A regional electricity network operator looks for hot joints on its lines and in its substations. Today it hires helicopters and bucket trucks. It will buy, by open tender, a four-rotor drone with a thermal and a colour camera, flown by two-person crews from a van. The maker expects to sell 150 a year.

The picture must stay steady, and the crew must be able to look to either side without turning the aircraft. Position comes from satellites with a correction signal, to a few centimetres. Batteries are changed at the roadside without tools. A propeller must not fit the wrong motor. The crew needs a way to cut the motors that no software can block. The operator's depot repairs the drones itself, down to a single arm, with hand tools.

The maker assembles and tests in-house. Its suppliers machine, cast, mould, stamp, cut and fold sheet, print plastics, wind springs, form rubber and populate circuit boards, and it buys composites and electronics from catalogues.

| Need | Target or limit |
|---|---|
| Thermal image | 640 × 512 |
| Camera view | straight down to 25° above level; 120° to each side |
| Hover, cameras only | 30 min |
| Further payload | 0.5 kg, 25 mm deep, four M3 on a 40 mm square, four-way M8 plug |
| Take-off mass with payload | under 4 kg |
| Van locker, propellers off | 550 × 550 × 250 mm |
| Weather | 10 m/s wind, light rain |
| Hard landing with payload | 5 g on two feet |
| Charging | in the aircraft, from existing six-cell lithium chargers, 5 A, XT60 lead |
| Price with cameras and one battery | €9,000 |

**Design reasoning**

**Half an hour in the air**

Mass and flight time pull against each other, so I start there. I budget 2.8 kg with cameras and battery, 3.3 kg, or 32.4 N, with the payload. To hold station in gusts I want twice that: 17.5 N per rotor, 70 N in all. The other load cases are 3.3 × 9.81 × 5 / 2 = 81 N on each of two feet, 25 N from the payload at 5 g, and a 30 N knock on the top antenna, which I add myself.

With 305 mm propellers I estimate 0.12 N m at 5,100 rpm in hover, 64 W per shaft. Four of them at 80% efficiency, plus about 25 W of electronics, draw 345 W. Propellers of 254 mm need a fifth more shaft power, about 410 W drawn in all. Propellers of 356 mm hover more cheaply, but raise the torque at full thrust from 0.30 to about 0.35 N m, close to the 0.4 N m peak of the motor I have in mind. I keep 305 mm.

The chargers fix six cells in series. Two parallel strings of 21700 cells give 21.6 V × 9 Ah = 194 Wh in 840 g, or 34 minutes to empty. With 254 mm propellers that would be 28. A polymer pack at about 170 Wh/kg would weigh 1.14 kg, so I take the round cells.

**Fixed arms, and a tail that opens**

Folding arms would pack smaller, but each hinge adds play, mass and cost. With the motors on a 300 mm radius and the propellers off, the aircraft measures 486 mm square and 211 mm high. It fits the locker unfolded, so the arms are fixed. Neighbouring propeller tips pass 119 mm apart.

The battery could lie on top, but there it would crowd the satellite antenna. I hang it in a bay under the body that opens astern, and put the cameras under the nose. The battery's middle lies 11 mm behind the centre and offsets part of the cameras' weight. The bay stands 30 mm off the ground, which leaves room for the payload.

**Where the thrust goes**

Each arm is a bought woven-carbon tube, 16 × 14 mm, held by two slit clamps at radii of 70 and 100 mm. Full thrust loads the outer clamp with 17.5 × 230 / 30 = 134 N. The tube sees 3.4 N m over a section modulus of 162 mm³, 21 MPa. Stiffness matters more: at 28 N/mm and 0.2 kg, the arm rings near 59 Hz. The rotors turn at 85 Hz in hover, so they cross that resonance as they run up.

I don't want those forces in a plastic shell. Two 2 mm plates, joined by the clamps, form a box. Carbon sheet would be lighter, but clinch nuts and standoffs need a ductile metal and the price is tight, so the plates are laser-cut 6061. The clamps are milled from bar. A pin in the inner clamp enters a notch in the tube and sets the arm's length and roll.

Body and cover are thus left with light loads. The pods do pass each motor's thrust to its tube, but over some 47 mm of bonded socket and two cross bolts. At 150 aircraft a year, moulds for all these shapes, many with slides, would weigh on the price, so body, cover, pods, bay and battery case are printed in PA12. Legs are different. Just under the knee an 80 N landing gives 2.7 N m on two walls of 2.4 × 8 mm, about 53 MPa. Printed PA12 yields near 45. The legs are injection moulded in PA6-GF30, and 600 a year share one mould.

**Rotors**

The motors drive directly. They are rated at 0.25 N m, with a 0.4 N m peak. Hover with payload takes about 0.14 N m; full thrust takes 0.30, so it is for gusts only. The bases and bells are turned from 6061, with a ground stainless shaft in two 685 bearings. A clip under the lower bearing takes the 17.5 N. Each motor is screwed to an aluminium seat plate bonded into the pod, with no nylon in the joint to creep, and the speed controller sheds heat into that plate through a silicone pad.

Two pins drive each propeller, 12 mm apart on anticlockwise motors and 10 mm on clockwise ones. The wrong propeller won't seat.

**A steady picture**

Looking sideways without turning the aircraft calls for a third axis: pan, roll and tilt, each on a hollow-shaft motor rated at 0.03 N m without gearing. I offset the cameras so that their mass lies on the axes, and the motors then only accelerate it. Reaching 120°/s in 0.05 s takes about 0.005 N m on pan (138 g at some 30 mm), half that on roll, and under 0.001 on tilt. At 5 g the pan motor's bearings carry 7 N, and the bent 2 mm aluminium pan arm sees about 13 MPa. Pins stop every axis, so the leads through the shafts can't wind up. Four silicone balls, 6 N/mm together under 195 g, isolate the whole at 28 Hz, well under the rotors' 85.

**Battery and wiring**

The battery slides on rails until a printed latch catches it. A 32 N spring holds it against the latch, and on release pushes it 24 mm astern, off its contacts, with 15 mm standing out to grip. The blade plug floats in rubber, so the rails bear the loads.

At full thrust the pack gives about 60 A, through a protection board for 80 A and blades for 70 A. A board between the plates feeds each arm 15 A through its own transistor switch and fuse. The arming button and the radio's switched output each open all four switches in hardware. The tail's XT60 socket goes to the pack through a 10 A fuse.

Supply and signal leads run inside the tubes, in ducts of printed plugs that wall them off from the cross bolts. The compass sits under the cover's tail, far from the heavy leads.

**Putting it together, and taking an arm off**

The lower plate goes into the body with its clamps on; then come legs, bay and power board. Complete arms slide in against their pins and are pinched. The deck follows with flight controller, radio and satellite receiver, then the gimbal, the gasket and cover, the propellers and the battery. The deck has its own screws, so lifting it leaves the arms set. To change an arm, the depot removes cover and deck, unplugs the arm, slackens two bolts and pulls it out.

**Against the brief**

- Thermal image: met, by a 640 × 512 core.
- Steady picture: isolation and motor torque are calculated above; blur in hover and in gusts is to be tested.
- View: the travel is met, −90° to +30° in tilt and 150° each way in pan. A clear view is missed in places: from somewhat short of abeam onward the front legs enter a level picture, and when it is panned and tilted up, the camera sees the front propellers and part of the body. The front legs must swing up in flight and lock when down, which costs two small drives and perhaps a second mould. The camera must also hang lower, on longer legs, within the 39 mm of height left in the locker, or a level picture still takes in the raised legs, the front pods and, far round to port, the bay. Nothing cheap clears the propellers and the body, so I ask the buyer: may the crew turn the aircraft for those upward views?
- Hover for 30 minutes: 34 to empty by estimate, without stop receiver, leg drives, longer legs and any parachute; to be tested. With the payload it will be shorter.
- Payload: met for mass, pattern and plug, with 30 mm of depth on hard ground. Whether the legs give less than the 5 mm to spare in a hard landing is to be tested.
- Take-off mass: met by budget, 3.3 kg, or 3.55 with all that the hover time lets me add; to be weighed.
- Locker: met, 486 × 486 × 211 mm; the longer legs must keep the height under 250.
- Wind: to be tested. Near empty, 18 V × 460 rpm/V is 8,280 rpm unloaded, so the 8,100 rpm of full thrust needs a well-charged pack. The thrust left near empty must be worked out for this wind, and a landing voltage set from it.
- Rain: to be tested. The gasket sheds it, but water can enter at the arm sockets and must leave through the floor.
- Landing: 53 MPa in the leg by hand calculation; to be tested, together with the plate that holds the leg and the bay that carries the payload's 25 N.
- Position accuracy: to be tested.
- Charging, toolless battery change and propeller keying: met by layout.
- Hardware stop: missed. Once the rotors turn, the arming button lies behind the 119 mm gap between propeller tips, out of safe reach, on the ground as in flight. The stop then depends on the radio's link and on the radio's own firmware. It needs a stop receiver of its own, in plain circuitry without firmware, that opens the four switches; its range has to be tested, and that stray signals near live lines don't trip it.
- Arm repair with hand tools: met by layout; the time is to be tested.
- Price: not costed; parts and assembly must be priced before release. Printed shells, aluminium plates and fixed arms serve it.

One weakness stays open: with four rotors, a failed motor brings the aircraft down, and so does the stop when it is used in flight. The manual must tell the crew to keep everyone out from under it, and I ask the buyer whether the drone must also carry a parachute, which the model lacks.

Stop receiver, leg drives, longer legs and any parachute may together add 0.25 kg before the 4 minutes in hand on hover are gone.

The model that follows has none of this yet. Before release these changes must be in it and tested, hover time and landing load reworked with the added mass and the longer legs, and the buyer's answers in hand.

design.py (build123d, millimetres) builds the pieces and their assembly, and ends with product, the parts list, where each made piece names the folder of its shop programs. Its other words: bodies: what moves as one, the first standing still; joins: how the copies of a body hold; joints: a tree, each at 0 in the pose drawn; after: joints that move first; holds_by: the pair that keeps a setting, or hand, or load; stops: copies that meet at the end of a range; followers: pushed along until they touch; springs: their two ends; cables: drawn only; order: each copy with the way it comes from, and how far; show: about six seconds of the product at work; comes_out: pulls right out; limbs: a latch, tab or flap that bends as part of its piece; yearly: how many are made in a year; spec: the ratings, loads, sizes and flows of such a product; drives: what moves each axis; tools: tool points with their payload; balances: it walks, flies, swims or balances. Part 1 of 4:

FILE: design.py
"""Inspection quadcopter with a thermal camera. The tail is toward -y, starboard is +x."""

from math import asin, atan, cos, degrees, radians, sin, sqrt, tan

from build123d import *


# Layout
MOTOR_R = 300
ARM_ANGLES = (45, 135, 225, 315)
ARM_Z = 105.5
BELLY_Z = 92.5
BLADE_ANGLES = (-35, 35, -35, 35)
PRINT_GAP = 0.3
LEAD_IN = 0.4
EDGE_BREAK = 0.3
GLUE_GAP = 0.02

# Fasteners
M3_CLEAR, M25_CLEAR, M2_CLEAR, PILOT_D, TAPPING_CLEAR = 3.4, 2.8, 2.3, 1.7, 2.5
INSERT_D, INSERT_L, INSERT_HOLE, BOSS_D = 4, 4, 6, 8
PILOT_L, PILOT_BOSS_L = 8.5, 10
CLINCH_HOLE, CLINCH_ROOM, STANDOFF_L = 4.2, 7, 6
BOARD_T, BOARD_PITCH = 1.6, 30.5  # the usual 30.5 square of small boards

# Lower body
SIDE, CORNER, TAIL = 88.4, 114.5, 100.5
NOSE, NOSE_HALF, NOSE_BULGE = 151, 38, 4
BODY_H, BODY_WALL, FLOOR_T, BODY_EDGE = 23.1, 2, 1.5, 2
COLLAR_D, COLLAR_L = 20, 8
RIB_T, RIB_H, SIDE_RIBS, NOSE_RIB_Y = 1.2, 3, (-14, 14, 35), 80
VENT_X, VENT_W, VENT_L, VENT_PITCH, VENTS = 73, 2, 14, 4, 7
PANEL_Y, PANEL_X, PANEL_SLANT, PANEL_H = -89.5, 10, 8, 20
SOCKET_X, SOCKET_Z, SOCKET_W, SOCKET_H, SOCKET_PITCH = 35.5, 105, 16.5, 9, 24  # XT60 panel socket
BUTTON_Y, BUTTON_D, BUTTON_BODY, BUTTON_L, BUTTON_WALL, BUTTON_TRAVEL, WELL_D, WELL_DEPTH = 0, 7, 9.5, 12, 2, 1.5, 16, 7
PAYLOAD_SOCKET, PAYLOAD_SOCKET_D, PAYLOAD_SOCKET_L = (72, 24), 8, 5.5  # M8, 4 ways
PAD_H, PAD_R = 2.5, 9.5

# Cover
COVER_SIDE, COVER_CORNER, COVER_BACK, COVER_TAIL = 84, 111.5, 88, 99
COVER_NOSE, COVER_NOSE_HALF, COVER_NOSE_H, COVER_SLOPE_Y, COVER_FRONT_ROUND = 148, 35, 16, 60, 14
COVER_H, COVER_WALL, COVER_ROUND, BRIM_T, GROOVE_D = 32.5, 1.5, 10, 1.5, 7
GASKET_T, GASKET_GAP, SPACER_D, CROWN_PAD_D, CROWN_RIB_PITCH = 2, 1.4, 5.4, 50, 24
COVER_SCREWS = [(0, -95.5), (83.5, -27), (83.5, 27), (0, NOSE - 5), (-83.5, 27), (-83.5, -27)]
COVER_Z = BELLY_Z + BODY_H + GASKET_GAP
TOP_Z = COVER_Z + COVER_H

# Centre frame
PLATE_T, PLATE_HALF, PLATE_MARGIN, PLATE_TABS, PLATE_WINDOW = 2, 44, 5, [(28, 78)], (40, 40)
DECK_HALF, DECK_MARGIN, DECK_TABS, DECK_WINDOW = 40, 4, [(21, 74), (31, -77)], (36, 62)
DECK_PORT_R, DECK_PORT_D, KEY_WAY = 46, 13, 8
CLAMP_RS, CLAMP_T, CLAMP_W, CLAMP_H, CLAMP_GAP, CLAMP_PITCH = (70, 100), 6, 30, 9.5, 2, 23
CLAMP_STEP, CLAMP_STEP_W, CLAMP_STEP_ROUND, CLAMP_THREAD = 3.2, 8, 4.2, 5
PLATE_Z = BELLY_Z + FLOOR_T
DECK_Z = ARM_Z + CLAMP_H
DECK_TOP = DECK_Z + PLATE_T

# Arm and pod; a pod's x runs outward from the motor's axis, its z from the tube's axis
TUBE_D, TUBE_BORE = 16, 14
TUBE_START, TUBE_L, TUBE_PLAY, NOTCH_W, NOTCH_FLARE = 63, 221, 0.05, 3.05, 1
PLUG_L, PLUG_LIP, DUCT_Z, DUCT_W, DUCT_H, DUCT_SLIT = 41, 1, 4.1, 6.4, 3, 2.2
SLEEVE_L, SLEEVE_W, POD_H, HEAD_D, HEAD_BLEND, POD_EDGE = 63.5, 24, 21, 46, 25, 2
POD_NOSE, POD_NOSE_ROOT, POD_NOSE_TIP, POD_NOSE_ROUND, POD_BROW = 33, 19.5, 13, 5, 8
MOUND_H, MOUND_D, MOUND_FOOT, MOUND_CREST = 4, 35, 64, 8
CROSS_BOLTS, CROSS_HOLE, CROSS_SEAT, NUT_SEAT = (-51, -21), 3.1, 10, 9.6
ROOM_D, ROOM_BACK, ROOM_NOSE, ROOM_HALF, ROOM_TOP = 41, -13.5, 30.5, 9.5, 8.5
POD_COVER_T, POD_SEAT, POD_BOSS_D, POD_SCREWS = 1.5, 3.2, 5.5, [(0, 17), (0, -17), (27.5, 0)]
SEAT_T, SEAT_D, SEAT_SLOT = 2, 38, 6
THERMAL_X, THERMAL_L, THERMAL_W, THERMAL_T, THERMAL_GAP = 9, 12, 11, 3, 2.35
ESC_X, ESC_L, ESC_W, ESC_H, ESC_SOCKET_L = 7, 16, 27, 5.5, 10
POD_PLUG_W, POD_PLUG_L, POD_PLUG_H, POD_PLUG_NOSE, POD_PLUG_Y, POD_PLUG_GRIP = 13, 6, 5.2, 5, 6.75, 0.015  # MR30 and XT30 (2+2)
LIGHT_X, LIGHT_W, LIGHT_H, LIGHT_T, LIGHT_DROP = 22, 22, 17, 1, 0.3
LENS_D, LENS_HEAD, LENS_L = 3, 4, 4

# Motor; its z runs from the underside of its base
FLANGE_D, FLANGE_T, MOTOR_PCD, PHASE_X, PHASE_HOLE = 32, 4.5, 25, -11.2, 5  # four M3 on a 25 circle
NECK_D = 17
STATOR_Z, STATOR_D, STATOR_H, STATOR_BORE, SLOTS = 12, 48, 6, 15, 24
COIL_Z, COIL_H, COIL_D = 8, 11.5, 44
BASE_H, BASE_BORE, BASE_SEAT = 18.5, 9.5, 10.99
PHASE_D, PHASE_SPREAD, SLEEVE_SQUEEZE = 1.8, 1.2, 0.4
BEARING_BORE, BEARING_D, BEARING_W = 5, 11, 5  # 685
RING_Z, RING_D, RING_H = 11, 54, 9
RING_BORE, MAGNETS, MAGNET_T, MAGNET_H = 51.6, 28, 1.5, 6.5
RIM_T, CONE_H, HUB_D, BELL_H = 1.3, 4, 20, 11
SPIGOT_H, SPIGOT_BORE, WINDOW_D, WINDOW_R, WINDOWS = 1.5, 49.2, 10, 17.5, 6
SHAFT_D, SHAFT_JOURNAL, SHAFT_PRESS, SHAFT_SLIP, SHAFT_COLLAR, SHAFT_TAIL = 5, 4.99, 5.025, 4.98, 6.8, 1.9
CLIP_D, CLIP_T, CLIP_GROOVE, END_PLAY = 3.2, 0.6, 0.65, 0.08  # DIN 6799
THREAD_PITCH, THREAD_L, THREAD_LEAD, THREAD_SPARE = 0.8, 10, 0.6, 1.5  # M5
PIN_D, PIN_L, PIN_DEPTH, PIN_DRILL, PIN_SEAT = 3, 8, 4.5, 2.8, 2.98
PIN_PITCH = {1: 12, -1: 10}  # anticlockwise and clockwise: a propeller seats only on a motor of its own hand
PROP_HUB_D, PROP_HUB_H = 17, 8
# Blade: radius, chord, angle, thickness, height over the hub's middle
BLADE = [(6, 11.5, 26, 5, 0), (18, 23, 28, 4, -1.2), (40, 27, 20, 3.2, -1.6), (65, 30, 15, 2.8, -1.6), (85, 30, 14, 2.4, -1.7),
         (110, 25, 12, 2, -1.6), (135, 17, 11, 1.4, -1), (152.5, 11, 10, 0.9, -0.7)]
CAP_D, CAP_H, CAP_FLANGE, CAP_FLANGE_T, CAP_TOP_R = 15.5, 22.5, 17, 1.5, 5.8
CAP_THREAD, CAP_DRILL, CAP_TAP_DRILL, TOMMY_D, TOMMY_Z = 12, 15, 4.2, 2.5, 17.5
LOCK_BORE, LOCK_CORD, LOCK_SEAT, LOCK_DEPTH = 8, 2, 11.9, 1.5  # O-ring 8 x 2, squeezed by a quarter
MOTOR_Z = POD_H / 2 + MOUND_H - FLANGE_T
SEAT_Z = MOTOR_Z - SEAT_T
ESC_TOP = SEAT_Z - THERMAL_GAP
POD_PLUG_Z = ESC_TOP - ESC_H - POD_PLUG_H / 2
BELL_Z = RING_Z + RING_H
PROP_Z = BELL_Z + BELL_H
CAP_Z = PROP_Z + PROP_HUB_H
SHAFT_TOP = CAP_Z + THREAD_L

# Legs; a leg's x runs outward from a point LEG_SHIFT ahead of the centre or astern of it, its z up from the floor
LEG_ANGLES, LEG_W = (50, 130, 230, 310), 14
LEG_SHIFT = 6  # it sets the legs' screws beside the arm tubes
# Height, and the radii of the inner face, of the web's outer face and of the outer face
LEG_HIP, LEG_KNEE, LEG_SOLE = (85, 87.5, 97, 104.5), (22.5, 119, 126.5, 134.5), (2, 142.5, 160.5, 168.5)
HEEL_Z, HEEL_R = 7, 143.5
LEG_HEAD, LEG_HEAD_W, LEG_HEAD_H = (79, 105), 16, 6
CHANNEL_W, FOOT_D, FOOT_T = 9, 39, 2.6
LEG_SCREWS, LEG_SOCKET, LEG_WALL, DRAFT = (83, 90), 1, 2.4, 0.75
LEG_TOP = BELLY_Z - PAD_H + LEG_SOCKET

# Bay and battery; their z runs up from the bay's underside
BAY_HALF, BAY_H, BAY_WALL, BAY_MOUTH = 40.4, 62.5, 1.8, -96
BAY_END = 66
RAIL_HALF, RAIL_LOW, RAIL_HOOK, RAIL_HIGH, RUNNER_H, FUNNEL_L = 34.5, 16.5, 21, 48.4, 8, 8.5
RUNNER_X, PAYLOAD_Y, PAYLOAD_PITCH = 24, -15, 40
# Cheek: station along y, and how far it bulges there
CHEEK = [(-95, 0.6), (-88, 7), (-75, 15), (-55, 21.5), (-30, 24), (0, 23.5), (30, 18.5), (55, 8), (67, 0.6)]
CHEEK_SHAPE, CHEEK_WALL = [(0, 0.3), (0.68, 7), (1, 24), (0.8, 42), (0.4, 55), (0, 62.2)], 1.4
BAY_SCREWS = [(x, y) for y in (-44, 30) for x in (-38.4, 38.4)]
LATCH_W, LATCH_ROOT, LATCH_TIP, LATCH_SLIT, LATCH_CATCH, LATCH_HOOK, LATCH_SWING = 20, -66, -95, 0.8, 2, 6, 8
CASE_L, CASE_WALL, CASE_END, LID_T, LID_WALL, OVERTRAVEL = 152, 1.2, 1.5, 5, 2, 1
# The battery's nose: distance from its front, then what it loses at the body's sides and underside, at its top, and at the tongues' sides, undersides and tops
CASE_NOSE = [(0, 2, 1, 3, 6.5, 3), (LID_T, 0, 0, 1.5, 5, 2.2), (20, 0, 0, 0, 0, 0)]
GRIP_END, GRIP_RIM, WEDGE_W, WEDGE_L, WEDGE_H = 3, 1.6, 4, 3.5, 24
CELL_D, CELL_L, CELL_PITCH, CELL_WRAP, CELL_STRAP = 21.6, 70.2, 21.7, 0.2, 1.2  # 21700 cells at their largest
GUARD_Y, GUARD_L, GUARD_W, TERMINAL_Y = 16, 36, 50, -14  # the protection board and the pack's terminals
BLADE_Z, BLADES, BLADE_PITCH, BLADE_L, BLADE_H = 57, 6, 4, 8, 3.5
RECEPTACLE_W, RECEPTACLE_H, RECEPTACLE_L, RECEPTACLE_EAR = 26, 6, 12, 16
PLUG_W, PLUG_T, PLUG_H, PLUG_EAR, PLUG_EAR_T, BUSH_D, BUSH_RIM = 30, 6, 30, 21, 3, 5.5, 1
EJECTOR_X, EJECTOR_Z, EJECTOR_BORE, EJECTOR_ROD, EJECTOR_HEAD, EJECTOR_LIP, EJECTOR_STROKE = 30, 4.2, 5.6, 3.8, 4, 4, 24
SPRING_D, SPRING_WIRE, SPRING_COILS, SPRING_FREE, SPRING_FITTED, SPRING_PIN_L = 5.2, 0.8, 45, 74, 45, 16  # 1.1 N/mm, 32 N as fitted
KEY_W, KEY_PLAY = 4, 0.5
BAY_Z = BELLY_Z - BAY_H
CASE_FRONT = BAY_END - OVERTRAVEL
CASE_BACK = CASE_FRONT - CASE_L
LATCH_Z = RUNNER_H - PRINT_GAP - BAY_WALL
CELLS_Z = RUNNER_H + CASE_WALL
CELLS_H = CELL_PITCH + CELL_D + 2 * CELL_WRAP
CELLS_L = 2 * CELL_L + 3 * CELL_STRAP
CELLS_Y = (CASE_BACK + CASE_END + CASE_FRONT - LID_T) / 2
CELLS_TOP = CELLS_Z + CELLS_H
WEDGE_Z = CELLS_Z + CELLS_H / 2
CASE_SCREWS = [(s * x, z) for x, z in ((32.3, WEDGE_Z), (28.5, 56.8)) for s in (-1, 1)]  # beside the cells and over them
RECEPTACLE_SCREWS = [(x, BLADE_Z) for x in (-RECEPTACLE_EAR, RECEPTACLE_EAR)]
PLUG_SCREWS = [(x, BAY_END + PLUG_T / 2) for x in (-PLUG_EAR, PLUG_EAR)]
SPRING_SEAT = BAY_END - 5.5
SPRING_END = SPRING_SEAT - SPRING_FITTED
EJECTOR_STOP = SPRING_END - EJECTOR_HEAD - EJECTOR_STROKE
KEY_FRONT = EJECTOR_STOP - EJECTOR_LIP - 2 * OVERTRAVEL

# Antennas
SMA_D, SMA_PITCH, SMA_HOLE, SMA_L, SMA_AF, SMA_NUT_T = 6.35, 0.706, 6.7, 11, 8, 2  # 1/4-36
SMA_BOSS, SMA_KEY, ROD_Y, ROD_Z, ROD_WALL = 13, 1.6, -44, 101, 4.5
ROD_X, ROD_D, ROD_L, ROD_LEAN, ROD_NECK, ROD_SEAM = 97, 6, 97, 25, 4.6, 14
HELIX_D, HELIX_H, HELIX_CROWN, CUP_D, CUP_H, CUP_FLOOR = 29, 60, 1, 33, 16.5, 1.5
CUP_DRAIN = 2.5

# Electronics
POWER_HALF, POWER_BACK, POWER_CORNER = 58, -44, 42
POWER_SCREWS = [(x, y) for y in (-13.4, 13.4) for x in (-39.5, 39.5)]
XT30 = (10.2, 12, 10, 5.2)  # width, length on the board, length beyond it, height
XT30_PITCH, XT60_PITCH, XT_PIN_HOLE, XT_PIN_SETBACK = 5, 7.2, 2.7, 1.5
INLET_Y, INLET_PITCH, INLET_HOLE = 37, 8, 3  # holes for the battery's two leads
POWER_OUTLETS = [*((a, POWER_CORNER) for a in ARM_ANGLES), (-90, -POWER_BACK)]  # direction, and distance of the board's edge
WING_PLUG_X, WING_PLUGS = 53.5, (10, -1.8, -12.1)  # sockets of 6, 4 and 2 ways on the starboard wing; the port wing is the same, turned round
DAMPER_D, DAMPER_H, DAMPER_NECK, DAMPER_LIP, DAMPER_WALL = 11, 8, 6, 0.7, 0.8
TRAY_DAMPERS, TRAY_T = [(x, y) for y in (-20, 20) for x in (-27, 27)], 2
FC_W, FC_H = 44, 12
RADIO_Y, RADIO_SIZE, RADIO_PITCH = -58, (60, 36, 14), (50, 26)
RTK_Y, SMALL_BOARD, SPACER_L = 53, 37, 8
COMPASS_AT, COMPASS_PITCH, COMPASS_DROP = (0, -81), 18, 6
POWER_Z = PLATE_Z + STANDOFF_L
TRAY_Z = DECK_TOP + DAMPER_H

# Gimbal; the pan arm has its origin where pan and roll meet, the roll arm where roll and tilt meet, the camera on the tilt axis
GIMBAL_Y, GIMBAL_T = 118, 2
CAMERA_X, CAMERA_AHEAD, CORE_SETBACK = -11, 12, 6  # these offsets put the centre of mass on the roll, the pan and the tilt axis
PAN_STOP, ROLL_STOP, TILT_STOPS = 160, 50, (-95, 35)  # the controller keeps to 150, 45, and -90 to 30
PAN_PIN_R, TILT_PIN_R, STOP_PIN_LS, HORN_W, LUG_H = 18.5, 17, (8, 18, 14), 6, 4
GM_D, GM_H, GM_STATOR_H, GM_PCD, GM_PILOT, GM_BORE = 28, 13, 4, 13, 6, 4
MOUNT_SCREWS = [(x, y) for y in (-18, 18) for x in (-33, 33)]
MOUNT_DAMPERS, MOUNT_MARGIN = [(x, y) for y in (-18, 18) for x in (-23, 23)], 5
LINK_W, LINK_BEND, PAN_RISE, ROLL_BACK = 24, 2, 43, 27.5
GROMMET_HOLE, GROMMET_BORE, PAN_PORT_Z, ROLL_PORT, PLATE_PORT_X = 4, 2.6, 33, (-15.5, 7.5), -21
CAMERA_W, CAMERA_H, CAMERA_BACK, CAMERA_FRONT, CAMERA_WALL, CAMERA_ROUND = 50, 32, -16, 13, 2, 5
BEZEL_T, BEZEL_SCREWS, ACCESS_D = 2, [(x, z) for z in (-13.2, 13.2) for x in (-12, 12)], 18
THERMAL_CORE, COLOUR_CORE = (-11.5, 21, 20, 16, 8.5), (10.5, 19, 16, 12, 7)  # x, square, depth, lens, screw offset
DAMPER_PLATE_Z = BELLY_Z + DAMPER_H
GIMBAL_Z = DAMPER_PLATE_Z - GM_H - PAN_RISE
PAN_BACK = ROLL_BACK + GM_H - CAMERA_AHEAD
ROLL_SIDE = CAMERA_X + CAMERA_W / 2 + GM_H
ROLL_PIN_R = (LINK_W + CLINCH_HOLE) / 2 / cos(radians(ROLL_STOP))

LOW = (Align.CENTER, Align.CENTER, Align.MIN)
HIGH = (Align.CENTER, Align.CENTER, Align.MAX)


def turned(angle, along, across=0):
    """A place in plan, given along and across a ray from the centre."""
    a = radians(angle)
    return along * cos(a) - across * sin(a), along * sin(a) + across * cos(a)


def square(pitch, y=0):
    return [(i * pitch / 2, y + j * pitch / 2) for j in (-1, 1) for i in (-1, 1)]


def front_plane(y):
    """Sketches here have the piece's x and z; they extrude toward -y."""
    return Plane.XZ.offset(-y)


LEGS = [Pos(0, LEG_SHIFT if a < 180 else -LEG_SHIFT) * Rot(0, 0, a) for a in LEG_ANGLES]
LEG_BOLTS = [tuple((leg * Pos(r, 0)).position)[:2] for leg in LEGS for r in LEG_SCREWS]
LEG_SIDES = [1 if leg > arm else -1 for leg, arm in zip(LEG_ANGLES, ARM_ANGLES)]
# Each clamp's arm, its radius and the side of its slit: the outer one's is toward the leg, the inner one's away from it
CLAMP_SEATS = [(a, r, side * way) for a, side in zip(ARM_ANGLES, LEG_SIDES) for r, way in zip(CLAMP_RS, (-1, 1))]
CLAMP_BOLTS = [turned(a, r, slit * CLAMP_PITCH / 2) for a, r, slit in CLAMP_SEATS]
CLAMP_SCREWS = [turned(a, r, -slit * CLAMP_PITCH / 2) for a, r, slit in CLAMP_SEATS]
PAYLOAD_SCREWS = square(PAYLOAD_PITCH, PAYLOAD_Y)
PHASES = [turned(a, PHASE_SPREAD) for a in (180, 60, -60)]
MOTOR_SCREWS = square(MOTOR_PCD / sqrt(2))
GM_SCREWS = square(GM_PCD / sqrt(2))
RADIO_SCREWS = [(i * RADIO_PITCH[0] / 2, j * RADIO_PITCH[1] / 2) for j in (-1, 1) for i in (-1, 1)]
COMPASS_SCREWS = [(COMPASS_AT[0] + s * COMPASS_PITCH / 2, COMPASS_AT[1]) for s in (-1, 1)]
NOSE_SCREWS = [(x, GIMBAL_Y + y) for x, y in MOUNT_SCREWS]


# Body

def body_plan(side, corner, back, tail, nose, nose_half, inset=0):
    """A square with cut corners, a bowed tail and a tapering nose."""
    side, back, tail, nose, nose_half = side - inset, back - inset, tail - inset, nose - inset, nose_half - 0.55 * inset
    diagonal = (corner - inset) * sqrt(2)
    right = [(diagonal - back, -back), (side, side - diagonal), (side, diagonal - side), (diagonal - side, side), (nose_half, nose - NOSE_BULGE)]
    left = [(-x, y) for x, y in right]
    with BuildSketch() as plan:
        with BuildLine():
            Polyline(*right)
            ThreePointArc(right[-1], (0, nose), left[-1])
            Polyline(*left)
            ThreePointArc(left[0], (0, -tail), right[0])
        make_face()
    return plan.sketch


def lower_plan(inset=0):
    return body_plan(SIDE, CORNER, SIDE, TAIL, NOSE, NOSE_HALF, inset)


def cover_plan(inset=0):
    return body_plan(COVER_SIDE, COVER_CORNER, COVER_BACK, COVER_TAIL, COVER_NOSE, COVER_NOSE_HALF, inset)


def xt60_outline(grow=0):
    with BuildSketch() as outline:
        Rectangle(SOCKET_W + 2 * grow, SOCKET_H + 2 * grow)
        fillet(outline.vertices().group_by(Axis.X)[-1], SOCKET_H * 0.4 + grow)
    return outline.sketch


def jack_pocket():
    """It keeps an antenna jack from turning."""
    with BuildSketch() as pocket:
        RegularPolygon((SMA_AF + PRINT_GAP) / 2, 6, major_radius=False)
    return pocket.sketch


def leg_head(grow=0):
    with BuildSketch() as head:
        with Locations((sum(LEG_HEAD) / 2, 0)):
            RectangleRounded(LEG_HEAD[1] - LEG_HEAD[0] + 2 * grow, LEG_HEAD_W + 2 * grow, 5 + grow)
    return head.sketch


def panel_recess(grow):
    """The flat that carries the power socket, in plan."""
    with BuildSketch() as recess:
        Polygon((PANEL_X - grow, PANEL_Y + grow), (PANEL_X - PANEL_SLANT - grow, -TAIL - 1), (SIDE, -TAIL - 1), (SIDE, PANEL_Y + grow), align=None)
    return recess.sketch


def make_lower_body():
    axis = ARM_Z - BELLY_Z
    with BuildPart() as body:
        extrude(lower_plan(), BODY_H)
        fillet(body.edges().group_by(Axis.Z)[0], BODY_EDGE)
        extrude(Pos(0, 0, FLOOR_T) * lower_plan(BODY_WALL), BODY_H, mode=Mode.SUBTRACT)
        # Socket panel in the tail
        extrude(lower_plan(BODY_WALL / 2) & panel_recess(BODY_WALL), BODY_H)
        extrude(Pos(0, 0, FLOOR_T + 0.5) * panel_recess(0), PANEL_H, mode=Mode.SUBTRACT)
        panel = front_plane(PANEL_Y) * Pos(SOCKET_X, SOCKET_Z - BELLY_Z)
        extrude(panel * xt60_outline(0.2), BODY_WALL, both=True, mode=Mode.SUBTRACT)
        with Locations(panel), GridLocations(SOCKET_PITCH, 0, 2, 1):
            Cylinder(M25_CLEAR / 2, 2 * BODY_WALL, mode=Mode.SUBTRACT)
        # Arm sockets
        with PolarLocations(CORNER, 4, ARM_ANGLES[0]), Locations(Pos(0, 0, axis) * Rot(0, 90, 0)):
            Cylinder(COLLAR_D / 2, COLLAR_L, align=HIGH)
            Cylinder((TUBE_D + PRINT_GAP) / 2, 2 * COLLAR_L, mode=Mode.SUBTRACT)
            Cone((TUBE_D + PRINT_GAP) / 2, (TUBE_D + PRINT_GAP) / 2 + LEAD_IN, LEAD_IN, align=HIGH, mode=Mode.SUBTRACT)
        # Leg pads with their sockets
        for leg in LEGS:
            extrude(leg * Pos(0, 0, -PAD_H) * leg_head(PAD_R - LEG_HEAD_W / 2), PAD_H + FLOOR_T)
            extrude(leg * Pos(0, 0, -PAD_H) * leg_head(PRINT_GAP / 2), LEG_SOCKET, mode=Mode.SUBTRACT)
        # Ribs
        with Locations([(s * (SIDE - BODY_WALL), y, FLOOR_T) for s in (-1, 1) for y in SIDE_RIBS]):
            Box(RIB_H, RIB_T, BODY_H - FLOOR_T - 1, align=LOW)
        with Locations([(0, s * NOSE_RIB_Y, FLOOR_T) for s in (-1, 1)]):
            Box(2 * PLATE_HALF, RIB_T, RIB_H, align=LOW)
        with Locations([(s * (PLATE_HALF + 16), 0, FLOOR_T) for s in (-1, 1)]):
            Box(RIB_T, 50, RIB_H, align=LOW)
        # Bosses for the cover and the camera mount
        with Locations([(x, y, BODY_H) for x, y in COVER_SCREWS]):
            Cylinder(BOSS_D / 2, INSERT_HOLE + 3, align=HIGH)
            Cylinder(INSERT_D / 2, INSERT_HOLE, align=HIGH, mode=Mode.SUBTRACT)
        with Locations(NOSE_SCREWS):
            Cylinder(BOSS_D / 2, INSERT_HOLE + FLOOR_T, align=LOW)
            Cylinder(INSERT_D / 2, INSERT_HOLE, align=LOW, mode=Mode.SUBTRACT)
        # Antenna jacks in the sides, and wells that guard the two buttons against a knock
        for s in (-1, 1):
            seat = Pos(s * (SIDE - ROD_WALL), ROD_Y, ROD_Z - BELLY_Z) * Rot(0, s * 90, 0)
            with Locations(seat * Pos(0, 0, -SMA_KEY)):
                Cylinder(SMA_BOSS / 2, ROD_WALL + SMA_KEY, align=LOW)
                Cylinder(SMA_HOLE / 2, ROD_WALL + SMA_KEY, align=LOW, mode=Mode.SUBTRACT)
            extrude(seat * jack_pocket(), -SMA_KEY, mode=Mode.SUBTRACT)
            with Locations(Pos(s * SIDE, BUTTON_Y, axis) * Rot(0, s * 90, 0)):
                Cylinder(WELL_D / 2 + COVER_WALL, WELL_DEPTH + BUTTON_WALL, align=HIGH)
                CounterBoreHole((BUTTON_D + PRINT_GAP) / 2, WELL_D / 2, WELL_DEPTH, WELL_DEPTH + BUTTON_WALL)
        # Vents and openings lie in the floor, out of the rain, and drain it
        with BuildSketch(Plane.XY.offset(FLOOR_T)):
            with GridLocations(2 * VENT_X, VENT_PITCH, 2, VENTS):
                SlotOverall(VENT_L, VENT_W)
            with Locations(CLAMP_BOLTS + CLAMP_SCREWS + PLUG_SCREWS):
                Circle(CLINCH_ROOM / 2)
            with Locations(PAYLOAD_SOCKET):
                Circle((PAYLOAD_SOCKET_D + PRINT_GAP) / 2)
            with Locations((0, GIMBAL_Y)):
                RectangleRounded(*(2 * (v + MOUNT_MARGIN + 0.8) for v in MOUNT_DAMPERS[-1]), MOUNT_MARGIN + 0.8)
            add(plug_slot())
        extrude(amount=-(FLOOR_T + PAD_H), mode=Mode.SUBTRACT)
        with Locations(LEG_BOLTS + BAY_SCREWS):
            Cylinder(M3_CLEAR / 2, 2 * PAD_H, mode=Mode.SUBTRACT)
    return body.part


def cover_dome(inset):
    """The cover's crown: level over the deck, sinking toward the nose, with round shoulders."""
    top = COVER_H - inset
    with BuildPart() as dome:
        with BuildSketch() as plan:
            add(cover_plan(inset))
            fillet(plan.vertices().filter_by_position(Axis.Y, -TAIL if inset else 0, NOSE), COVER_FRONT_ROUND - inset)
        extrude(amount=top)
        with BuildSketch(Plane.YZ):
            with BuildLine():
                Polyline((COVER_SLOPE_Y, top), (COVER_SLOPE_Y, top + 1), (NOSE, top + 1), (NOSE, COVER_NOSE_H - inset))
                TangentArc((COVER_SLOPE_Y, top), (NOSE, COVER_NOSE_H - inset), tangent=(1, 0))
            make_face()
        extrude(amount=SIDE, both=True, mode=Mode.SUBTRACT)
        walls = [e for f in dome.faces() if abs(f.normal_at().Z) < 0.01 for e in f.edges()]
        crown = [e for f in dome.faces() if f.normal_at().Z > 0.5 for e in f.edges()]
        fillet([e for e in crown if e in walls], COVER_ROUND - inset)
    return dome.part


def screw_grooves(grow):
    """Open grooves in the cover's wall, in which its screws stand."""
    with BuildSketch() as grooves:
        for x, y in COVER_SCREWS:
            out = (0 if x > 0 else 180) if x else (90 if y > 0 else -90)
            with Locations(Pos(x, y) * Rot(0, 0, out) * Pos(GROOVE_D, 0)):
                SlotCenterToCenter(2 * GROOVE_D, GROOVE_D + 2 * grow)
    return grooves.sketch


def make_cover():
    with BuildPart() as room:
        add(cover_dome(COVER_WALL))
        extrude(screw_grooves(COVER_WALL), COVER_H, mode=Mode.SUBTRACT)
        # Ribs that carry a knock on the antenna to the walls
        with Locations((0, 0, COVER_H - COVER_WALL)):
            with GridLocations(0, CROWN_RIB_PITCH, 1, 2):
                Box(2 * SIDE, COVER_WALL, RIB_H, align=HIGH, mode=Mode.SUBTRACT)
            with Locations((0, (COVER_SLOPE_Y - TAIL) / 2)), GridLocations(CROWN_RIB_PITCH, 0, 2, 1):
                Box(COVER_WALL, COVER_SLOPE_Y + TAIL, RIB_H, align=HIGH, mode=Mode.SUBTRACT)
    with BuildPart() as cover:
        add(cover_dome(0))
        extrude(screw_grooves(0), COVER_H, mode=Mode.SUBTRACT)
        extrude(lower_plan(), BRIM_T)
        add(room.part, mode=Mode.SUBTRACT)
        # Spacers that set the gasket's squeeze
        with Locations(COVER_SCREWS):
            Cylinder(SPACER_D / 2, GASKET_GAP, align=HIGH)
            Cylinder(M3_CLEAR / 2, 2 * BRIM_T, mode=Mode.SUBTRACT)
        with Locations((0, 0, COVER_H)):
            Cylinder(CROWN_PAD_D / 2, COVER_WALL + SMA_KEY, align=HIGH)
            Hole(SMA_HOLE / 2, COVER_WALL)
        extrude(Pos(0, 0, COVER_H - COVER_WALL) * jack_pocket(), -SMA_KEY, mode=Mode.SUBTRACT)
        # Posts of the compass, in the tail: the place farthest from the heavy leads and the gimbal's magnets
        with Locations([(x, y, COVER_H - COVER_WALL - COMPASS_DROP) for x, y in COMPASS_SCREWS]):
            Cylinder(POD_BOSS_D / 2, COMPASS_DROP, align=LOW)
            Cylinder(PILOT_D / 2, COMPASS_DROP, align=LOW, mode=Mode.SUBTRACT)
    return cover.part


def make_gasket():
    """It sheds the rain that runs off the cover. The body isn't watertight: what enters at the arm sockets leaves by the floor."""
    with BuildPart() as gasket:
        with BuildSketch():
            add(lower_plan(0.2))
            add(lower_plan(BODY_WALL), mode=Mode.SUBTRACT)
            with Locations(COVER_SCREWS):
                Circle(BOSS_D / 2)
                Circle((SPACER_D + PRINT_GAP) / 2, mode=Mode.SUBTRACT)
        extrude(amount=GASKET_T)
    return gasket.part


def leg_level(upper, lower, z):
    """The leg's radii at a height between two of its levels."""
    share = (z - upper[0]) / (lower[0] - upper[0])
    return tuple(a + share * (b - a) for a, b in zip(upper, lower))


def make_leg():
    """An H section, drafted both ways from the outer face of its web, where the mould parts."""
    slope, foot_r, head_z = tan(radians(DRAFT)), LEG_SOLE[2], LEG_TOP - LEG_SOCKET - LEG_HEAD_H
    heel = (HEEL_Z, HEEL_R, *leg_level(LEG_KNEE, LEG_SOLE, HEEL_Z)[2:])
    with BuildPart() as head:
        extrude(Pos(0, 0, head_z - 0.3) * leg_head(0.1), LEG_TOP - head_z + 0.3, taper=DRAFT)
        chamfer(head.edges().group_by(Axis.Z)[-1], LEAD_IN)
        with BuildSketch(Plane.XZ):
            Polygon(*[(LEG_HIP[2] + s * FOOT_D, head_z - 0.25 + abs(s) * FOOT_D * slope) for s in (-1, 0, 1)], (LEG_HIP[2], head_z - 5), align=None)
        extrude(amount=LEG_HEAD_W, both=True, mode=Mode.SUBTRACT)
    with BuildPart() as foot:  # sole and instep are drafted
        with Locations((foot_r, 0)):
            Cylinder(FOOT_D / 2, FOOT_T, align=LOW)
        fillet(foot.edges().group_by(Axis.Z)[0], 1)
        with BuildSketch(Plane.XZ):
            rise = FOOT_D * slope
            Polygon((foot_r, 0), (foot_r + FOOT_D, rise), (foot_r + FOOT_D, FOOT_T - rise), (foot_r, FOOT_T), (foot_r - FOOT_D, FOOT_T - rise), (foot_r - FOOT_D, rise), align=None)
        extrude(amount=FOOT_D, both=True, mode=Mode.INTERSECT)
    with BuildPart() as leg:
        for z, inner, web, outer in (LEG_HIP, LEG_KNEE, heel, LEG_SOLE):
            with BuildSketch(Plane.XY.offset(z)):
                side = [(r, LEG_W / 2 - abs(r - web) * slope) for r in (outer, web, inner)]
                Polygon(*side, *[(r, -y) for r, y in side[::-1]], align=None)
        loft(ruled=True)
        # Channels in both faces, over and under the knee
        for upper, lower, high, low in ((LEG_HIP, LEG_KNEE, head_z - 1, LEG_KNEE[0] + LEG_WALL / 2), (LEG_KNEE, LEG_SOLE, LEG_KNEE[0] - LEG_WALL / 2, 0)):
            top, bottom = (Vector(leg_level(upper, lower, z)[2], 0, z) for z in (high, low))
            run = top - bottom
            steep = run.Z / run.length
            for way, floor in ((1, 0), (-1, LEG_WALL / steep)):
                with BuildPart(mode=Mode.SUBTRACT) as channel:
                    for depth in (0, FOOT_D / 2):
                        with BuildSketch(Plane((top + bottom) / 2 + Vector(way * (floor + depth), 0), (0, 1, 0), (run.Z, 0, -run.X))):
                            Rectangle(CHANNEL_W + 2 * depth * slope, run.length + 2 * depth * slope / steep)
                    loft()
                    fillet(channel.edges(), LEG_WALL / 3)
        add([head.part, foot.part])
        # The head is cored out round the bosses of its inserts
        with BuildSketch(Plane.XY.offset(LEG_TOP)) as core:
            add(leg_head(-2))
            with Locations((LEG_SCREWS[1] - LEG_HEAD_W / 2, 0)):
                SlotCenterToCenter(LEG_HEAD_W, BOSS_D, mode=Mode.SUBTRACT)
            Rectangle(2 * LEG_SCREWS[0], LEG_HEAD_W, mode=Mode.SUBTRACT)
            fillet(core.vertices().group_by(Axis.X)[0], 0.6)
        extrude(amount=LEG_WALL - LEG_HEAD_H - LEG_SOCKET, taper=DRAFT, mode=Mode.SUBTRACT)
        with Locations([(r, 0, LEG_TOP) for r in LEG_SCREWS]):
            Hole(INSERT_D / 2, INSERT_HOLE)
    return leg.part


def cheek(inset):
    """The starboard bulge of the bay, or the room in it."""
    root = BAY_HALF - BAY_WALL / 2
    with BuildPart() as bulge:
        for y, out in CHEEK[1:-1] if inset else CHEEK:
            with BuildSketch(front_plane(y)):
                with BuildLine():
                    rim = [(root + share * (out - inset * (1.6 if out < 10 else 1.1)), z + inset * (1 - 2 * z / BAY_H) * 1.3) for share, z in CHEEK_SHAPE]
                    Spline(*rim)
                    Line(rim[-1], rim[0])
                make_face()
        loft()
    return bulge.part


def battery_outline(inset=0, drop=0, tongue_inset=0, tongue_lift=0, tongue_drop=0):
    """The battery's section: a body with a tongue on each side, which hooks behind the lower rail. It narrows at the nose."""
    body, tongue, tongue_top = RAIL_HALF - PRINT_GAP - inset, BAY_HALF - BAY_WALL - PRINT_GAP - tongue_inset, RAIL_HIGH - PRINT_GAP - tongue_drop
    hook = RAIL_HOOK + 2 * PRINT_GAP + tongue_lift
    slope = (RAIL_HOOK - RAIL_LOW) / (BAY_HALF - BAY_WALL - RAIL_HALF)
    right = [(body, RUNNER_H + inset), (body, hook), (tongue, hook - slope * (tongue - body)), (tongue, tongue_top), (body, tongue_top), (body, BAY_H - 0.5 - drop)]
    with BuildSketch() as outline:
        Polygon(*right, *[(-x, z) for x, z in right[::-1]], align=None)
    return outline.sketch


def latch_face(height):
    """A point of the face on which the battery bears. It leans, so that the ejector's push runs through the leaf's root and can't bend it open."""
    return CASE_BACK + (height - RUNNER_H) * tan(radians(LATCH_HOOK)), height


def make_bay():
    inner, throat = BAY_HALF - BAY_WALL, BAY_MOUTH + FUNNEL_L
    outer_cheek, cheek_room = cheek(0), cheek(CHEEK_WALL)
    with BuildPart() as bay:
        with Locations((0, (BAY_MOUTH + BAY_END + BAY_WALL) / 2)):
            Box(2 * BAY_HALF, BAY_END + BAY_WALL - BAY_MOUTH, BAY_H, align=LOW)
        add([outer_cheek, outer_cheek.mirror(Plane.YZ)])
        add([cheek_room, cheek_room.mirror(Plane.YZ)], mode=Mode.SUBTRACT)
        with Locations((0, (BAY_MOUTH + BAY_END) / 2, BAY_WALL)):
            Box(2 * inner, BAY_END - BAY_MOUTH, BAY_H, align=LOW, mode=Mode.SUBTRACT)
        with BuildSketch(Plane.YZ):
            with Locations((-18, (RAIL_HOOK + RAIL_HIGH) / 2)):
                RectangleRounded(116, RAIL_HIGH - RAIL_HOOK - 4, 6)
        extrude(amount=BAY_HALF, both=True, mode=Mode.SUBTRACT)
        # Rails and runners
        with BuildSketch(front_plane(BAY_END)):
            Polygon((RAIL_HALF, RAIL_HOOK - 2.5), (inner, RAIL_LOW - 2.5), (inner, RAIL_LOW), (RAIL_HALF, RAIL_HOOK), align=None)
            with Locations((RAIL_HALF, RAIL_HIGH)):
                Rectangle(inner - RAIL_HALF, BAY_WALL, align=Align.MIN)
            with Locations((RUNNER_X, BAY_WALL)):
                Rectangle(BAY_WALL, RUNNER_H - BAY_WALL, align=Align.MIN)
            mirror(about=Plane.YZ)
        extrude(amount=BAY_END - throat)
        # Funnel at the mouth: a ramp in the floor, and one ahead of each rail
        with BuildSketch(Plane.YZ):
            Polygon((BAY_MOUTH, BAY_WALL), (throat + 1, BAY_WALL), (throat + 1, RUNNER_H - 0.2), (throat, RUNNER_H - 0.2), align=None)
        extrude(amount=inner, both=True)
        with BuildPart():
            with BuildSketch(front_plane(throat + 1)):
                Polygon((RAIL_HALF, BAY_WALL), (inner, BAY_WALL), (inner, RAIL_LOW), (RAIL_HALF, RAIL_HOOK), align=None)
                Polygon((RAIL_HALF, RAIL_HIGH), (inner, RAIL_HIGH), (inner, BAY_H), (RAIL_HALF, BAY_H), align=None)
                mirror(about=Plane.YZ)
            extrude(amount=FUNNEL_L + 1)
            with BuildSketch():
                Polygon((-inner, BAY_MOUTH), (inner, BAY_MOUTH), (RAIL_HALF, throat), (-RAIL_HALF, throat), align=None)
            extrude(amount=BAY_H, mode=Mode.SUBTRACT)
        # The upper slots flare toward the mouth
        with BuildSketch(Plane.YZ):
            Polygon((BAY_MOUTH, RAIL_HIGH), (throat, RAIL_HIGH), (BAY_MOUTH, RAIL_HIGH + 2), align=None)
        extrude(amount=inner, both=True, mode=Mode.SUBTRACT)
        # Latch: a leaf just under the battery; the floor stops a finger that presses too far
        leaf_top, barb_top = LATCH_Z + BAY_WALL, RUNNER_H + LATCH_CATCH
        with Locations((0, throat, BAY_WALL)):
            Box(LATCH_W + 2 * LATCH_SLIT, 2 * FUNNEL_L, RUNNER_H, align=LOW, mode=Mode.SUBTRACT)
        with BuildSketch(Plane.YZ):
            Polygon((LATCH_TIP, LATCH_Z), (LATCH_ROOT, LATCH_Z), (LATCH_ROOT, leaf_top), latch_face(leaf_top), latch_face(barb_top), (CASE_BACK - 1.5, barb_top), (LATCH_TIP, LATCH_Z + 1.2), align=None)
        extrude(amount=LATCH_W / 2, both=True)
        with Locations((0, LATCH_ROOT, BAY_WALL)):
            Box(2 * RUNNER_X, 2 * BAY_WALL, leaf_top - BAY_WALL, align=(Align.CENTER, Align.MIN, Align.MIN))
        # Slot for the battery's key, on one side only
        with Locations((EJECTOR_X, throat, BAY_WALL)):
            Box(KEY_W + 2 * KEY_PLAY, 2 * FUNNEL_L, RUNNER_H, align=LOW, mode=Mode.SUBTRACT)
        # Tunnel of the ejector, in line with the key; a cross pin shuts it behind the spring
        with Locations((RUNNER_X, BAY_END, BAY_WALL)):
            Box(2 * (EJECTOR_X - RUNNER_X) - BAY_WALL, BAY_END - EJECTOR_STOP + EJECTOR_LIP, RUNNER_H - BAY_WALL, align=(Align.MIN, Align.MAX, Align.MIN))
            Box(inner - RUNNER_X, BOSS_D, RUNNER_H - BAY_WALL, align=(Align.MIN, Align.MAX, Align.MIN))
        with Locations(Pos(EJECTOR_X, BAY_END + BAY_WALL, EJECTOR_Z) * Rot(-90, 0, 0)):
            CounterBoreHole(EJECTOR_ROD / 2 + PRINT_GAP, EJECTOR_BORE / 2, BAY_END + BAY_WALL - EJECTOR_STOP, BAY_END + BAY_WALL - EJECTOR_STOP + EJECTOR_LIP)
            Cone(EJECTOR_BORE / 2, EJECTOR_BORE / 2 + LEAD_IN, LEAD_IN, align=HIGH, mode=Mode.SUBTRACT)
        with Locations(Pos(BAY_HALF - SPRING_PIN_L, SPRING_SEAT + PIN_D / 2, EJECTOR_Z) * Rot(0, 90, 0)):
            Cylinder(PIN_D / 2, 2 * SPRING_PIN_L, align=LOW, mode=Mode.SUBTRACT)
        # Hard points for a payload under the floor, screw bosses and reliefs
        with Locations(PAYLOAD_SCREWS):
            Cylinder(BOSS_D / 2 + 0.5, RUNNER_H - PRINT_GAP, align=LOW)
            Cylinder(INSERT_D / 2, INSERT_HOLE, align=LOW, mode=Mode.SUBTRACT)
        with Locations([(x, y, BAY_H) for x, y in BAY_SCREWS]):
            Cylinder(BOSS_D / 2 - 0.1, BAY_H - RAIL_HIGH - BAY_WALL / 2, align=HIGH)
            Hole(INSERT_D / 2, INSERT_HOLE)
        with Locations([(x, y, BAY_H) for x, y in CLAMP_BOLTS + CLAMP_SCREWS + PLUG_SCREWS]):
            Hole(CLINCH_ROOM / 2, 2.5)
        with Locations((0, BAY_END, BLADE_Z - 5)):
            Box(PLUG_W + 1.5, 3 * BAY_WALL, BAY_H, align=LOW, mode=Mode.SUBTRACT)
        # Vents in the end wall, and between them the wedge that centres the battery's nose
        with BuildSketch(front_plane(BAY_END)):
            with Locations([(s * 18, WEDGE_Z) for s in (-1, 1)]), GridLocations(8, 0, 3, 1):
                SlotOverall(30, 3, rotation=90)
        extrude(amount=-BAY_WALL, mode=Mode.SUBTRACT)
        with BuildPart() as wedge:
            with Locations((0, BAY_END, WEDGE_Z)):
                Box(WEDGE_W, WEDGE_L, WEDGE_H, align=(Align.CENTER, Align.MAX, Align.CENTER))
            chamfer(wedge.edges().group_by(Axis.Y)[0], 1)
    return bay.part


# Arm

def make_arm_tube():
    """Woven carbon, E = 55 GPa. With 0.2 kg at its end the arm's first mode is 55 to 61 Hz, well under the 85 Hz of the rotors in hover.
    The notch slides onto the key pin of the inner clamp, which sets the motor's radius and the direction of its axis."""
    notch = CLAMP_RS[0] - TUBE_START
    with BuildPart() as tube:
        with BuildSketch(Plane.YZ):
            Circle((TUBE_D - TUBE_PLAY) / 2)
            Circle(TUBE_BORE / 2, mode=Mode.SUBTRACT)
        extrude(amount=TUBE_L)
        chamfer(tube.edges().filter_by(GeomType.CIRCLE).group_by(SortBy.RADIUS)[-1], LEAD_IN)
        with Locations([(MOTOR_R - TUBE_START + x, 0) for x in CROSS_BOLTS]):
            Cylinder(CROSS_HOLE / 2, 2 * TUBE_D, rotation=(90, 0, 0), mode=Mode.SUBTRACT)
        with BuildSketch(Plane.XZ):
            SlotOverall(2 * notch + PIN_D, NOTCH_W)
            Polygon((0, -NOTCH_W / 2 - NOTCH_FLARE), (2 * NOTCH_FLARE, -NOTCH_W / 2), (2 * NOTCH_FLARE, NOTCH_W / 2), (0, NOTCH_W / 2 + NOTCH_FLARE), align=None)
        extrude(amount=-TUBE_D, mode=Mode.SUBTRACT)
    return tube.part


def seat_outline(grow=0):
    """A disc with a flat, which clocks it."""
    with BuildSketch() as outline:
        Circle(SEAT_D / 2 + grow)
        with Locations((ROOM_BACK + PRINT_GAP / 2 - grow, 0)):
            Rectangle(SEAT_D, 2 * SEAT_D, align=(Align.MAX, Align.CENTER), mode=Mode.SUBTRACT)
        fillet(outline.vertices().group_by(Axis.X)[0], 2)
    return outline.sketch


def pod_room(inset=0):
    with BuildSketch() as room:
        Circle(ROOM_D / 2 - inset)
        Rectangle(ROOM_NOSE - inset, 2 * (ROOM_HALF - inset), align=(Align.MIN, Align.CENTER))
        with Locations((ROOM_BACK + inset, 0)):
            Rectangle(ROOM_D, ROOM_D, align=(Align.MAX, Align.CENTER), mode=Mode.SUBTRACT)
        fillet(room.vertices(), 1.5)
    return room.sketch

def make_pod():
    top, tube_end = POD_H / 2, TUBE_START + TUBE_L + PLUG_LIP - MOTOR_R
    with BuildPart() as pod:
        with BuildSketch(Plane.XY.offset(-top)) as plan:
            Circle(HEAD_D / 2)
            Rectangle(SLEEVE_L, SLEEVE_W, align=(Align.MAX, Align.CENTER))
            fillet(plan.vertices().filter_by_position(Axis.X, -HEAD_D / 2, -1), HEAD_BLEND)
            Polygon((0, -POD_NOSE_ROOT), (POD_NOSE, -POD_NOSE_TIP), (POD_NOSE, POD_NOSE_TIP), (0, POD_NOSE_ROOT), align=None)
            fillet(plan.vertices().group_by(Axis.X)[-1], POD_NOSE_ROUND)
            fillet(plan.vertices().filter_by_position(Axis.X, 5, HEAD_D / 2), 3)
        extrude(amount=POD_H + MOUND_H)
        # The top sweeps up from the sleeve to the motor's seat, and rounds off over the nose
        with BuildSketch(Plane.XZ):
            with BuildLine():
                Polyline((MOUND_FOOT / 2, top), (2 * SLEEVE_L, top), (2 * SLEEVE_L, POD_H), (MOUND_D / 2, POD_H), (MOUND_D / 2, top + MOUND_H))
                crest = CenterArc((MOUND_D / 2, top + MOUND_H - MOUND_CREST), MOUND_CREST, 90, -2 * degrees(atan(2 * MOUND_H / (MOUND_FOOT - MOUND_D))))
                hollow = TangentArc(crest @ 1, (MOUND_FOOT / 2, top), tangent=crest % 1)
            make_face()
        revolve(axis=Axis.Z, mode=Mode.SUBTRACT)
        with BuildSketch(Plane.YZ.rotated((0, 0, 180))):
            with BuildLine():
                brow = JernArc(hollow @ 0.65, hollow % 0.65, POD_BROW, -75)
                Polyline(brow @ 1, (SLEEVE_L, top), (MOUND_FOOT / 2, POD_H), brow @ 0)
            make_face()
        revolve(axis=Axis.Z, revolution_arc=180, mode=Mode.SUBTRACT)
        walls = [e for f in pod.faces() if abs(f.normal_at().Z) < 0.01 and f.center().X > 1 - SLEEVE_L for e in f.edges()]
        fillet([e for f in pod.faces() if abs(f.normal_at().Z) > 0.3 for e in f.edges() if e in walls], POD_EDGE)
        with Locations((0, 0, top + MOUND_H)):
            Hole((FLANGE_D + PRINT_GAP) / 2, FLANGE_T)
        # Room for the speed controller
        with BuildPart(mode=Mode.SUBTRACT):
            extrude(Pos(0, 0, -top) * pod_room(), top + ROOM_TOP)
            with Locations((LIGHT_X + 2.5, 0, ROOM_TOP / 2)):
                Box(ROOM_D, ROOM_D, ROOM_TOP, align=(Align.MIN, Align.CENTER, Align.MIN), mode=Mode.SUBTRACT)
        with Locations([(x, y, POD_SEAT - top) for x, y in POD_SCREWS]):
            Cylinder(POD_BOSS_D / 2, 5.6, align=LOW)
        with Locations([(x, 1.15 * y, POD_SEAT - top) if y else (x + 1.5, 0, POD_SEAT - top) for x, y in POD_SCREWS]):
            Box(POD_BOSS_D - 1, POD_BOSS_D - 1, 5.6, align=LOW)
        with Locations([(x, y, POD_SEAT - top) for x, y in POD_SCREWS]):
            Cylinder(PILOT_D / 2, 5.6, align=LOW, mode=Mode.SUBTRACT)
        with Locations((LIGHT_X + LIGHT_T / 2, 0, ROOM_TOP)):
            Box(LIGHT_T + PRINT_GAP, LIGHT_W + PRINT_GAP, top + ROOM_TOP, align=HIGH, mode=Mode.SUBTRACT)
        # The seat plate is bonded under this ledge, and the thrust presses it home
        extrude(Pos(0, 0, ROOM_TOP) * seat_outline(PRINT_GAP / 2), MOTOR_Z - ROOM_TOP, mode=Mode.SUBTRACT)
        # Socket in which the tube is bonded, cross bolts and lens
        with Locations(Pos(-SLEEVE_L, 0, 0) * Rot(0, 90, 0)):
            Cylinder((TUBE_D + PRINT_GAP) / 2, SLEEVE_L + tube_end, align=LOW, mode=Mode.SUBTRACT)
            Cylinder(TUBE_BORE / 2 - 0.5, SLEEVE_L + ROOM_BACK + 1, align=LOW, mode=Mode.SUBTRACT)
            Cone((TUBE_D + PRINT_GAP) / 2 + LEAD_IN, (TUBE_D + PRINT_GAP) / 2, LEAD_IN, align=LOW, mode=Mode.SUBTRACT)
        with Locations([Pos(x, -CROSS_SEAT, 0) * Rot(90, 0, 0) for x in CROSS_BOLTS]):
            Cylinder(3.05, HEAD_D / 2, align=LOW, mode=Mode.SUBTRACT)
            Cylinder((CROSS_HOLE + 0.1) / 2, 2 * CROSS_SEAT, align=HIGH, mode=Mode.SUBTRACT)
        with BuildSketch(front_plane(NUT_SEAT)):
            with Locations([(x, 0) for x in CROSS_BOLTS]):
                RegularPolygon(5.8 / 2, 6, major_radius=False, rotation=30)
        extrude(amount=-HEAD_D / 2, mode=Mode.SUBTRACT)
        with Locations(Pos(POD_NOSE, 0, 0) * Rot(0, 90, 0)):
            CounterBoreHole((LENS_D + PRINT_GAP) / 2, (LENS_HEAD + PRINT_GAP) / 2, 0.8, POD_NOSE - ROOM_NOSE + 0.1)
    return pod.part


# Motor and propeller

def make_motor_base():
    with BuildPart() as base:
        Cylinder(FLANGE_D / 2, FLANGE_T, align=LOW)
        Cylinder(NECK_D / 2, STATOR_Z, align=LOW)
        Cylinder(STATOR_BORE / 2 - GLUE_GAP, BASE_H, align=LOW)
        Hole(BASE_BORE / 2)
        with Locations((0, 0, 0), (0, 0, BASE_H - BEARING_W)):
            Cylinder(BASE_SEAT / 2, BEARING_W, align=LOW, mode=Mode.SUBTRACT)
        ends = base.edges().group_by(Axis.Z)
        chamfer(ends[0] + ends[-1], EDGE_BREAK)
        with Locations(MOTOR_SCREWS):
            Cylinder(3 / 2, FLANGE_T, align=LOW, mode=Mode.SUBTRACT)
        with Locations((PHASE_X, 0)):
            Cylinder(PHASE_HOLE / 2, FLANGE_T, align=LOW, mode=Mode.SUBTRACT)
    return base.part


def make_stator():
    coil_l = 9
    with BuildPart() as stator:
        with BuildSketch(Plane.XY.offset(STATOR_Z)):
            Circle(STATOR_D / 2)
            Circle(COIL_D / 2 + 0.6, mode=Mode.SUBTRACT)
            with PolarLocations(STATOR_D / 2, SLOTS, 180 / SLOTS):
                Rectangle(4, 1.2, mode=Mode.SUBTRACT)
            with PolarLocations(COIL_D / 2 + 1 - 6, SLOTS):
                Rectangle(12, 1.6)
            Circle(COIL_D / 2 - coil_l - 0.3)
            Circle(STATOR_BORE / 2, mode=Mode.SUBTRACT)
        extrude(amount=STATOR_H)
        with Locations(Pos(0, 0, STATOR_Z) * Rot(180, 0, 0)):
            CounterSinkHole(STATOR_BORE / 2, STATOR_BORE / 2 + LEAD_IN, 1, 90)
        with BuildPart(mode=Mode.PRIVATE) as coil:
            for r, w in ((COIL_D / 2 - coil_l, 3), (COIL_D / 2, 5.2)):
                with BuildSketch(Plane.YZ.offset(r)):
                    with Locations((0, COIL_Z + COIL_H / 2)):
                        RectangleRounded(w, COIL_H, 0.4 * w)
            loft(ruled=True)
        with PolarLocations(0, SLOTS):
            add(coil.part)
        # Terminal block of the three phase leads
        with Locations((PHASE_X, 0, STATOR_Z)):
            Box(3.8, 4, 1.5, align=HIGH)
    return stator.part


def make_magnet_ring():
    with BuildPart() as ring:
        Cylinder(RING_D / 2, RING_H, align=LOW)
        Hole(RING_BORE / 2)
        chamfer(ring.edges().group_by(Axis.Z)[-1].sort_by(SortBy.RADIUS)[0], EDGE_BREAK)
        with PolarLocations(RING_BORE / 2 - MAGNET_T, MAGNETS), Locations((0, 0, STATOR_Z - RING_Z - 0.25)):
            Box(MAGNET_T + 0.1, 4.6, MAGNET_H, align=(Align.MIN, Align.CENTER, Align.MIN))
    return ring.part


def pin_seats(hand):
    return [turned(0 if hand > 0 else 90, s * PIN_PITCH[hand] / 2) for s in (-1, 1)]


def make_bell():
    """With its magnet ring and shaft it is balanced to 1 g mm, by putty inside the spigot."""
    spigot = RING_BORE / 2 - GLUE_GAP
    with BuildPart() as bell:
        with BuildSketch(Plane.XZ):
            Polygon((SHAFT_D / 2, EDGE_BREAK), (SHAFT_D / 2 + EDGE_BREAK, 0), (SPIGOT_BORE / 2, 0), (SPIGOT_BORE / 2, -SPIGOT_H), (spigot - EDGE_BREAK, -SPIGOT_H),
                    (spigot, EDGE_BREAK - SPIGOT_H), (spigot, 0), (RING_D / 2, 0), (RING_D / 2, RIM_T), (HUB_D / 2, CONE_H), (HUB_D / 2, BELL_H - EDGE_BREAK),
                    (HUB_D / 2 - EDGE_BREAK, BELL_H), (SHAFT_D / 2, BELL_H), align=None)
        revolve(axis=Axis.Z)
        # Cooling windows, and a pair of pin seats for each hand
        with PolarLocations(WINDOW_R, WINDOWS):
            Cylinder(WINDOW_D / 2, 2 * CONE_H, mode=Mode.SUBTRACT)
        with Locations([(x, y, BELL_H) for x, y in pin_seats(1) + pin_seats(-1)]):
            CounterSinkHole(PIN_SEAT / 2, PIN_D / 2 + EDGE_BREAK, PIN_DEPTH, 90)
            Hole(PIN_DRILL / 2, PIN_DEPTH + 0.6)
    return bell.part


def make_motor_shaft():
    journal, press, slip, groove = SHAFT_JOURNAL / 2, SHAFT_PRESS / 2, SHAFT_SLIP / 2, -END_PLAY - CLIP_GROOVE
    with BuildPart() as shaft:
        with BuildSketch(Plane.XZ):
            Polygon((0, -SHAFT_TAIL), (journal - EDGE_BREAK, -SHAFT_TAIL), (journal, EDGE_BREAK - SHAFT_TAIL), (journal, groove), (CLIP_D / 2, groove),
                    (CLIP_D / 2, -END_PLAY), (journal, -END_PLAY), (journal, BASE_H), (SHAFT_COLLAR / 2, BASE_H), (SHAFT_COLLAR / 2, BELL_Z), (press, BELL_Z), (press, PROP_Z - 1),
                    (slip, PROP_Z - 0.5), (slip, SHAFT_TOP - THREAD_LEAD), (slip - THREAD_LEAD, SHAFT_TOP), (0, SHAFT_TOP), align=None)
        revolve(axis=Axis.Z)
    return shaft.part


def cap_flank():
    """The cap's outline over its flange: a long arc that runs without a crease into the round top. Gives the joint and the long arc's radius."""
    inset, rise = CAP_D / 2 - CAP_TOP_R, CAP_H - CAP_TOP_R - CAP_FLANGE_T
    span = (inset**2 + rise**2) / (2 * inset)
    radius = span + CAP_TOP_R
    return (CAP_D / 2 - radius + (span - inset) * radius / span, CAP_FLANGE_T + rise * radius / span), radius


def make_propeller_cap():
    """An O-ring in its seat stays pressed on the propeller's hub when that beds in, and its friction of about 0.4 N m locks the cap."""
    joint, radius = cap_flank()
    with BuildPart() as cap:
        with BuildSketch(Plane.XZ):
            with BuildLine():
                Polyline((0, CAP_H), (0, CAP_DRILL), (CAP_TAP_DRILL / 2, CAP_DRILL - 1.26), (CAP_TAP_DRILL / 2, CAP_THREAD), (SHAFT_D / 2, CAP_THREAD), (SHAFT_D / 2, LOCK_DEPTH),
                         (LOCK_SEAT / 2, LOCK_DEPTH), (LOCK_SEAT / 2, 0), (CAP_FLANGE / 2, 0), (CAP_FLANGE / 2, CAP_FLANGE_T), (CAP_D / 2, CAP_FLANGE_T))
                RadiusArc((CAP_D / 2, CAP_FLANGE_T), joint, -radius)
                RadiusArc(joint, (0, CAP_H), -CAP_TOP_R)
            make_face()
        revolve(axis=Axis.Z)
        # Cross hole for the bar that tightens it
        with Locations((0, 0, TOMMY_Z)):
            Cylinder(TOMMY_D / 2, CAP_D, rotation=(0, 90, 0), mode=Mode.SUBTRACT)
    return cap.part


def make_propeller(hand):
    """hand: 1 turns anticlockwise seen from above, -1 clockwise."""
    foil = [(0.5, 0), (0.42, 0.45), (0.2, 0.65), (-0.15, 0.5), (-0.5, 0.08)], [(-0.5, -0.08), (-0.15, -0.15), (0.2, -0.35), (0.42, -0.32), (0.5, 0)]
    with BuildPart() as blade:
        for r, chord, angle, thick, rise in BLADE:
            upper, lower = ([turned(hand * angle, hand * u * chord, v * thick) for u, v in side] for side in foil)
            with BuildSketch(Plane.YZ.offset(r) * Pos(0, PROP_HUB_H / 2 + rise)):
                with BuildLine():
                    Spline(*upper)
                    Line(upper[-1], lower[0])
                    Spline(*lower)
                make_face()
        loft()
    with BuildPart() as propeller:
        Cylinder(PROP_HUB_D / 2, PROP_HUB_H, align=LOW)
        with PolarLocations(0, 2):
            add(blade.part)
        # Spot face for the cap
        with Locations((0, 0, PROP_HUB_H)):
            Cylinder(CAP_FLANGE / 2 + 0.5, CAP_FLANGE_T, align=LOW, mode=Mode.SUBTRACT)
        Hole(SHAFT_D / 2 + 0.03)
        with GridLocations(PIN_PITCH[hand], 0, 2, 1):
            Cylinder(PIN_D / 2 + 0.05, PIN_L - PIN_DEPTH + 1, align=LOW, mode=Mode.SUBTRACT)
    return propeller.part
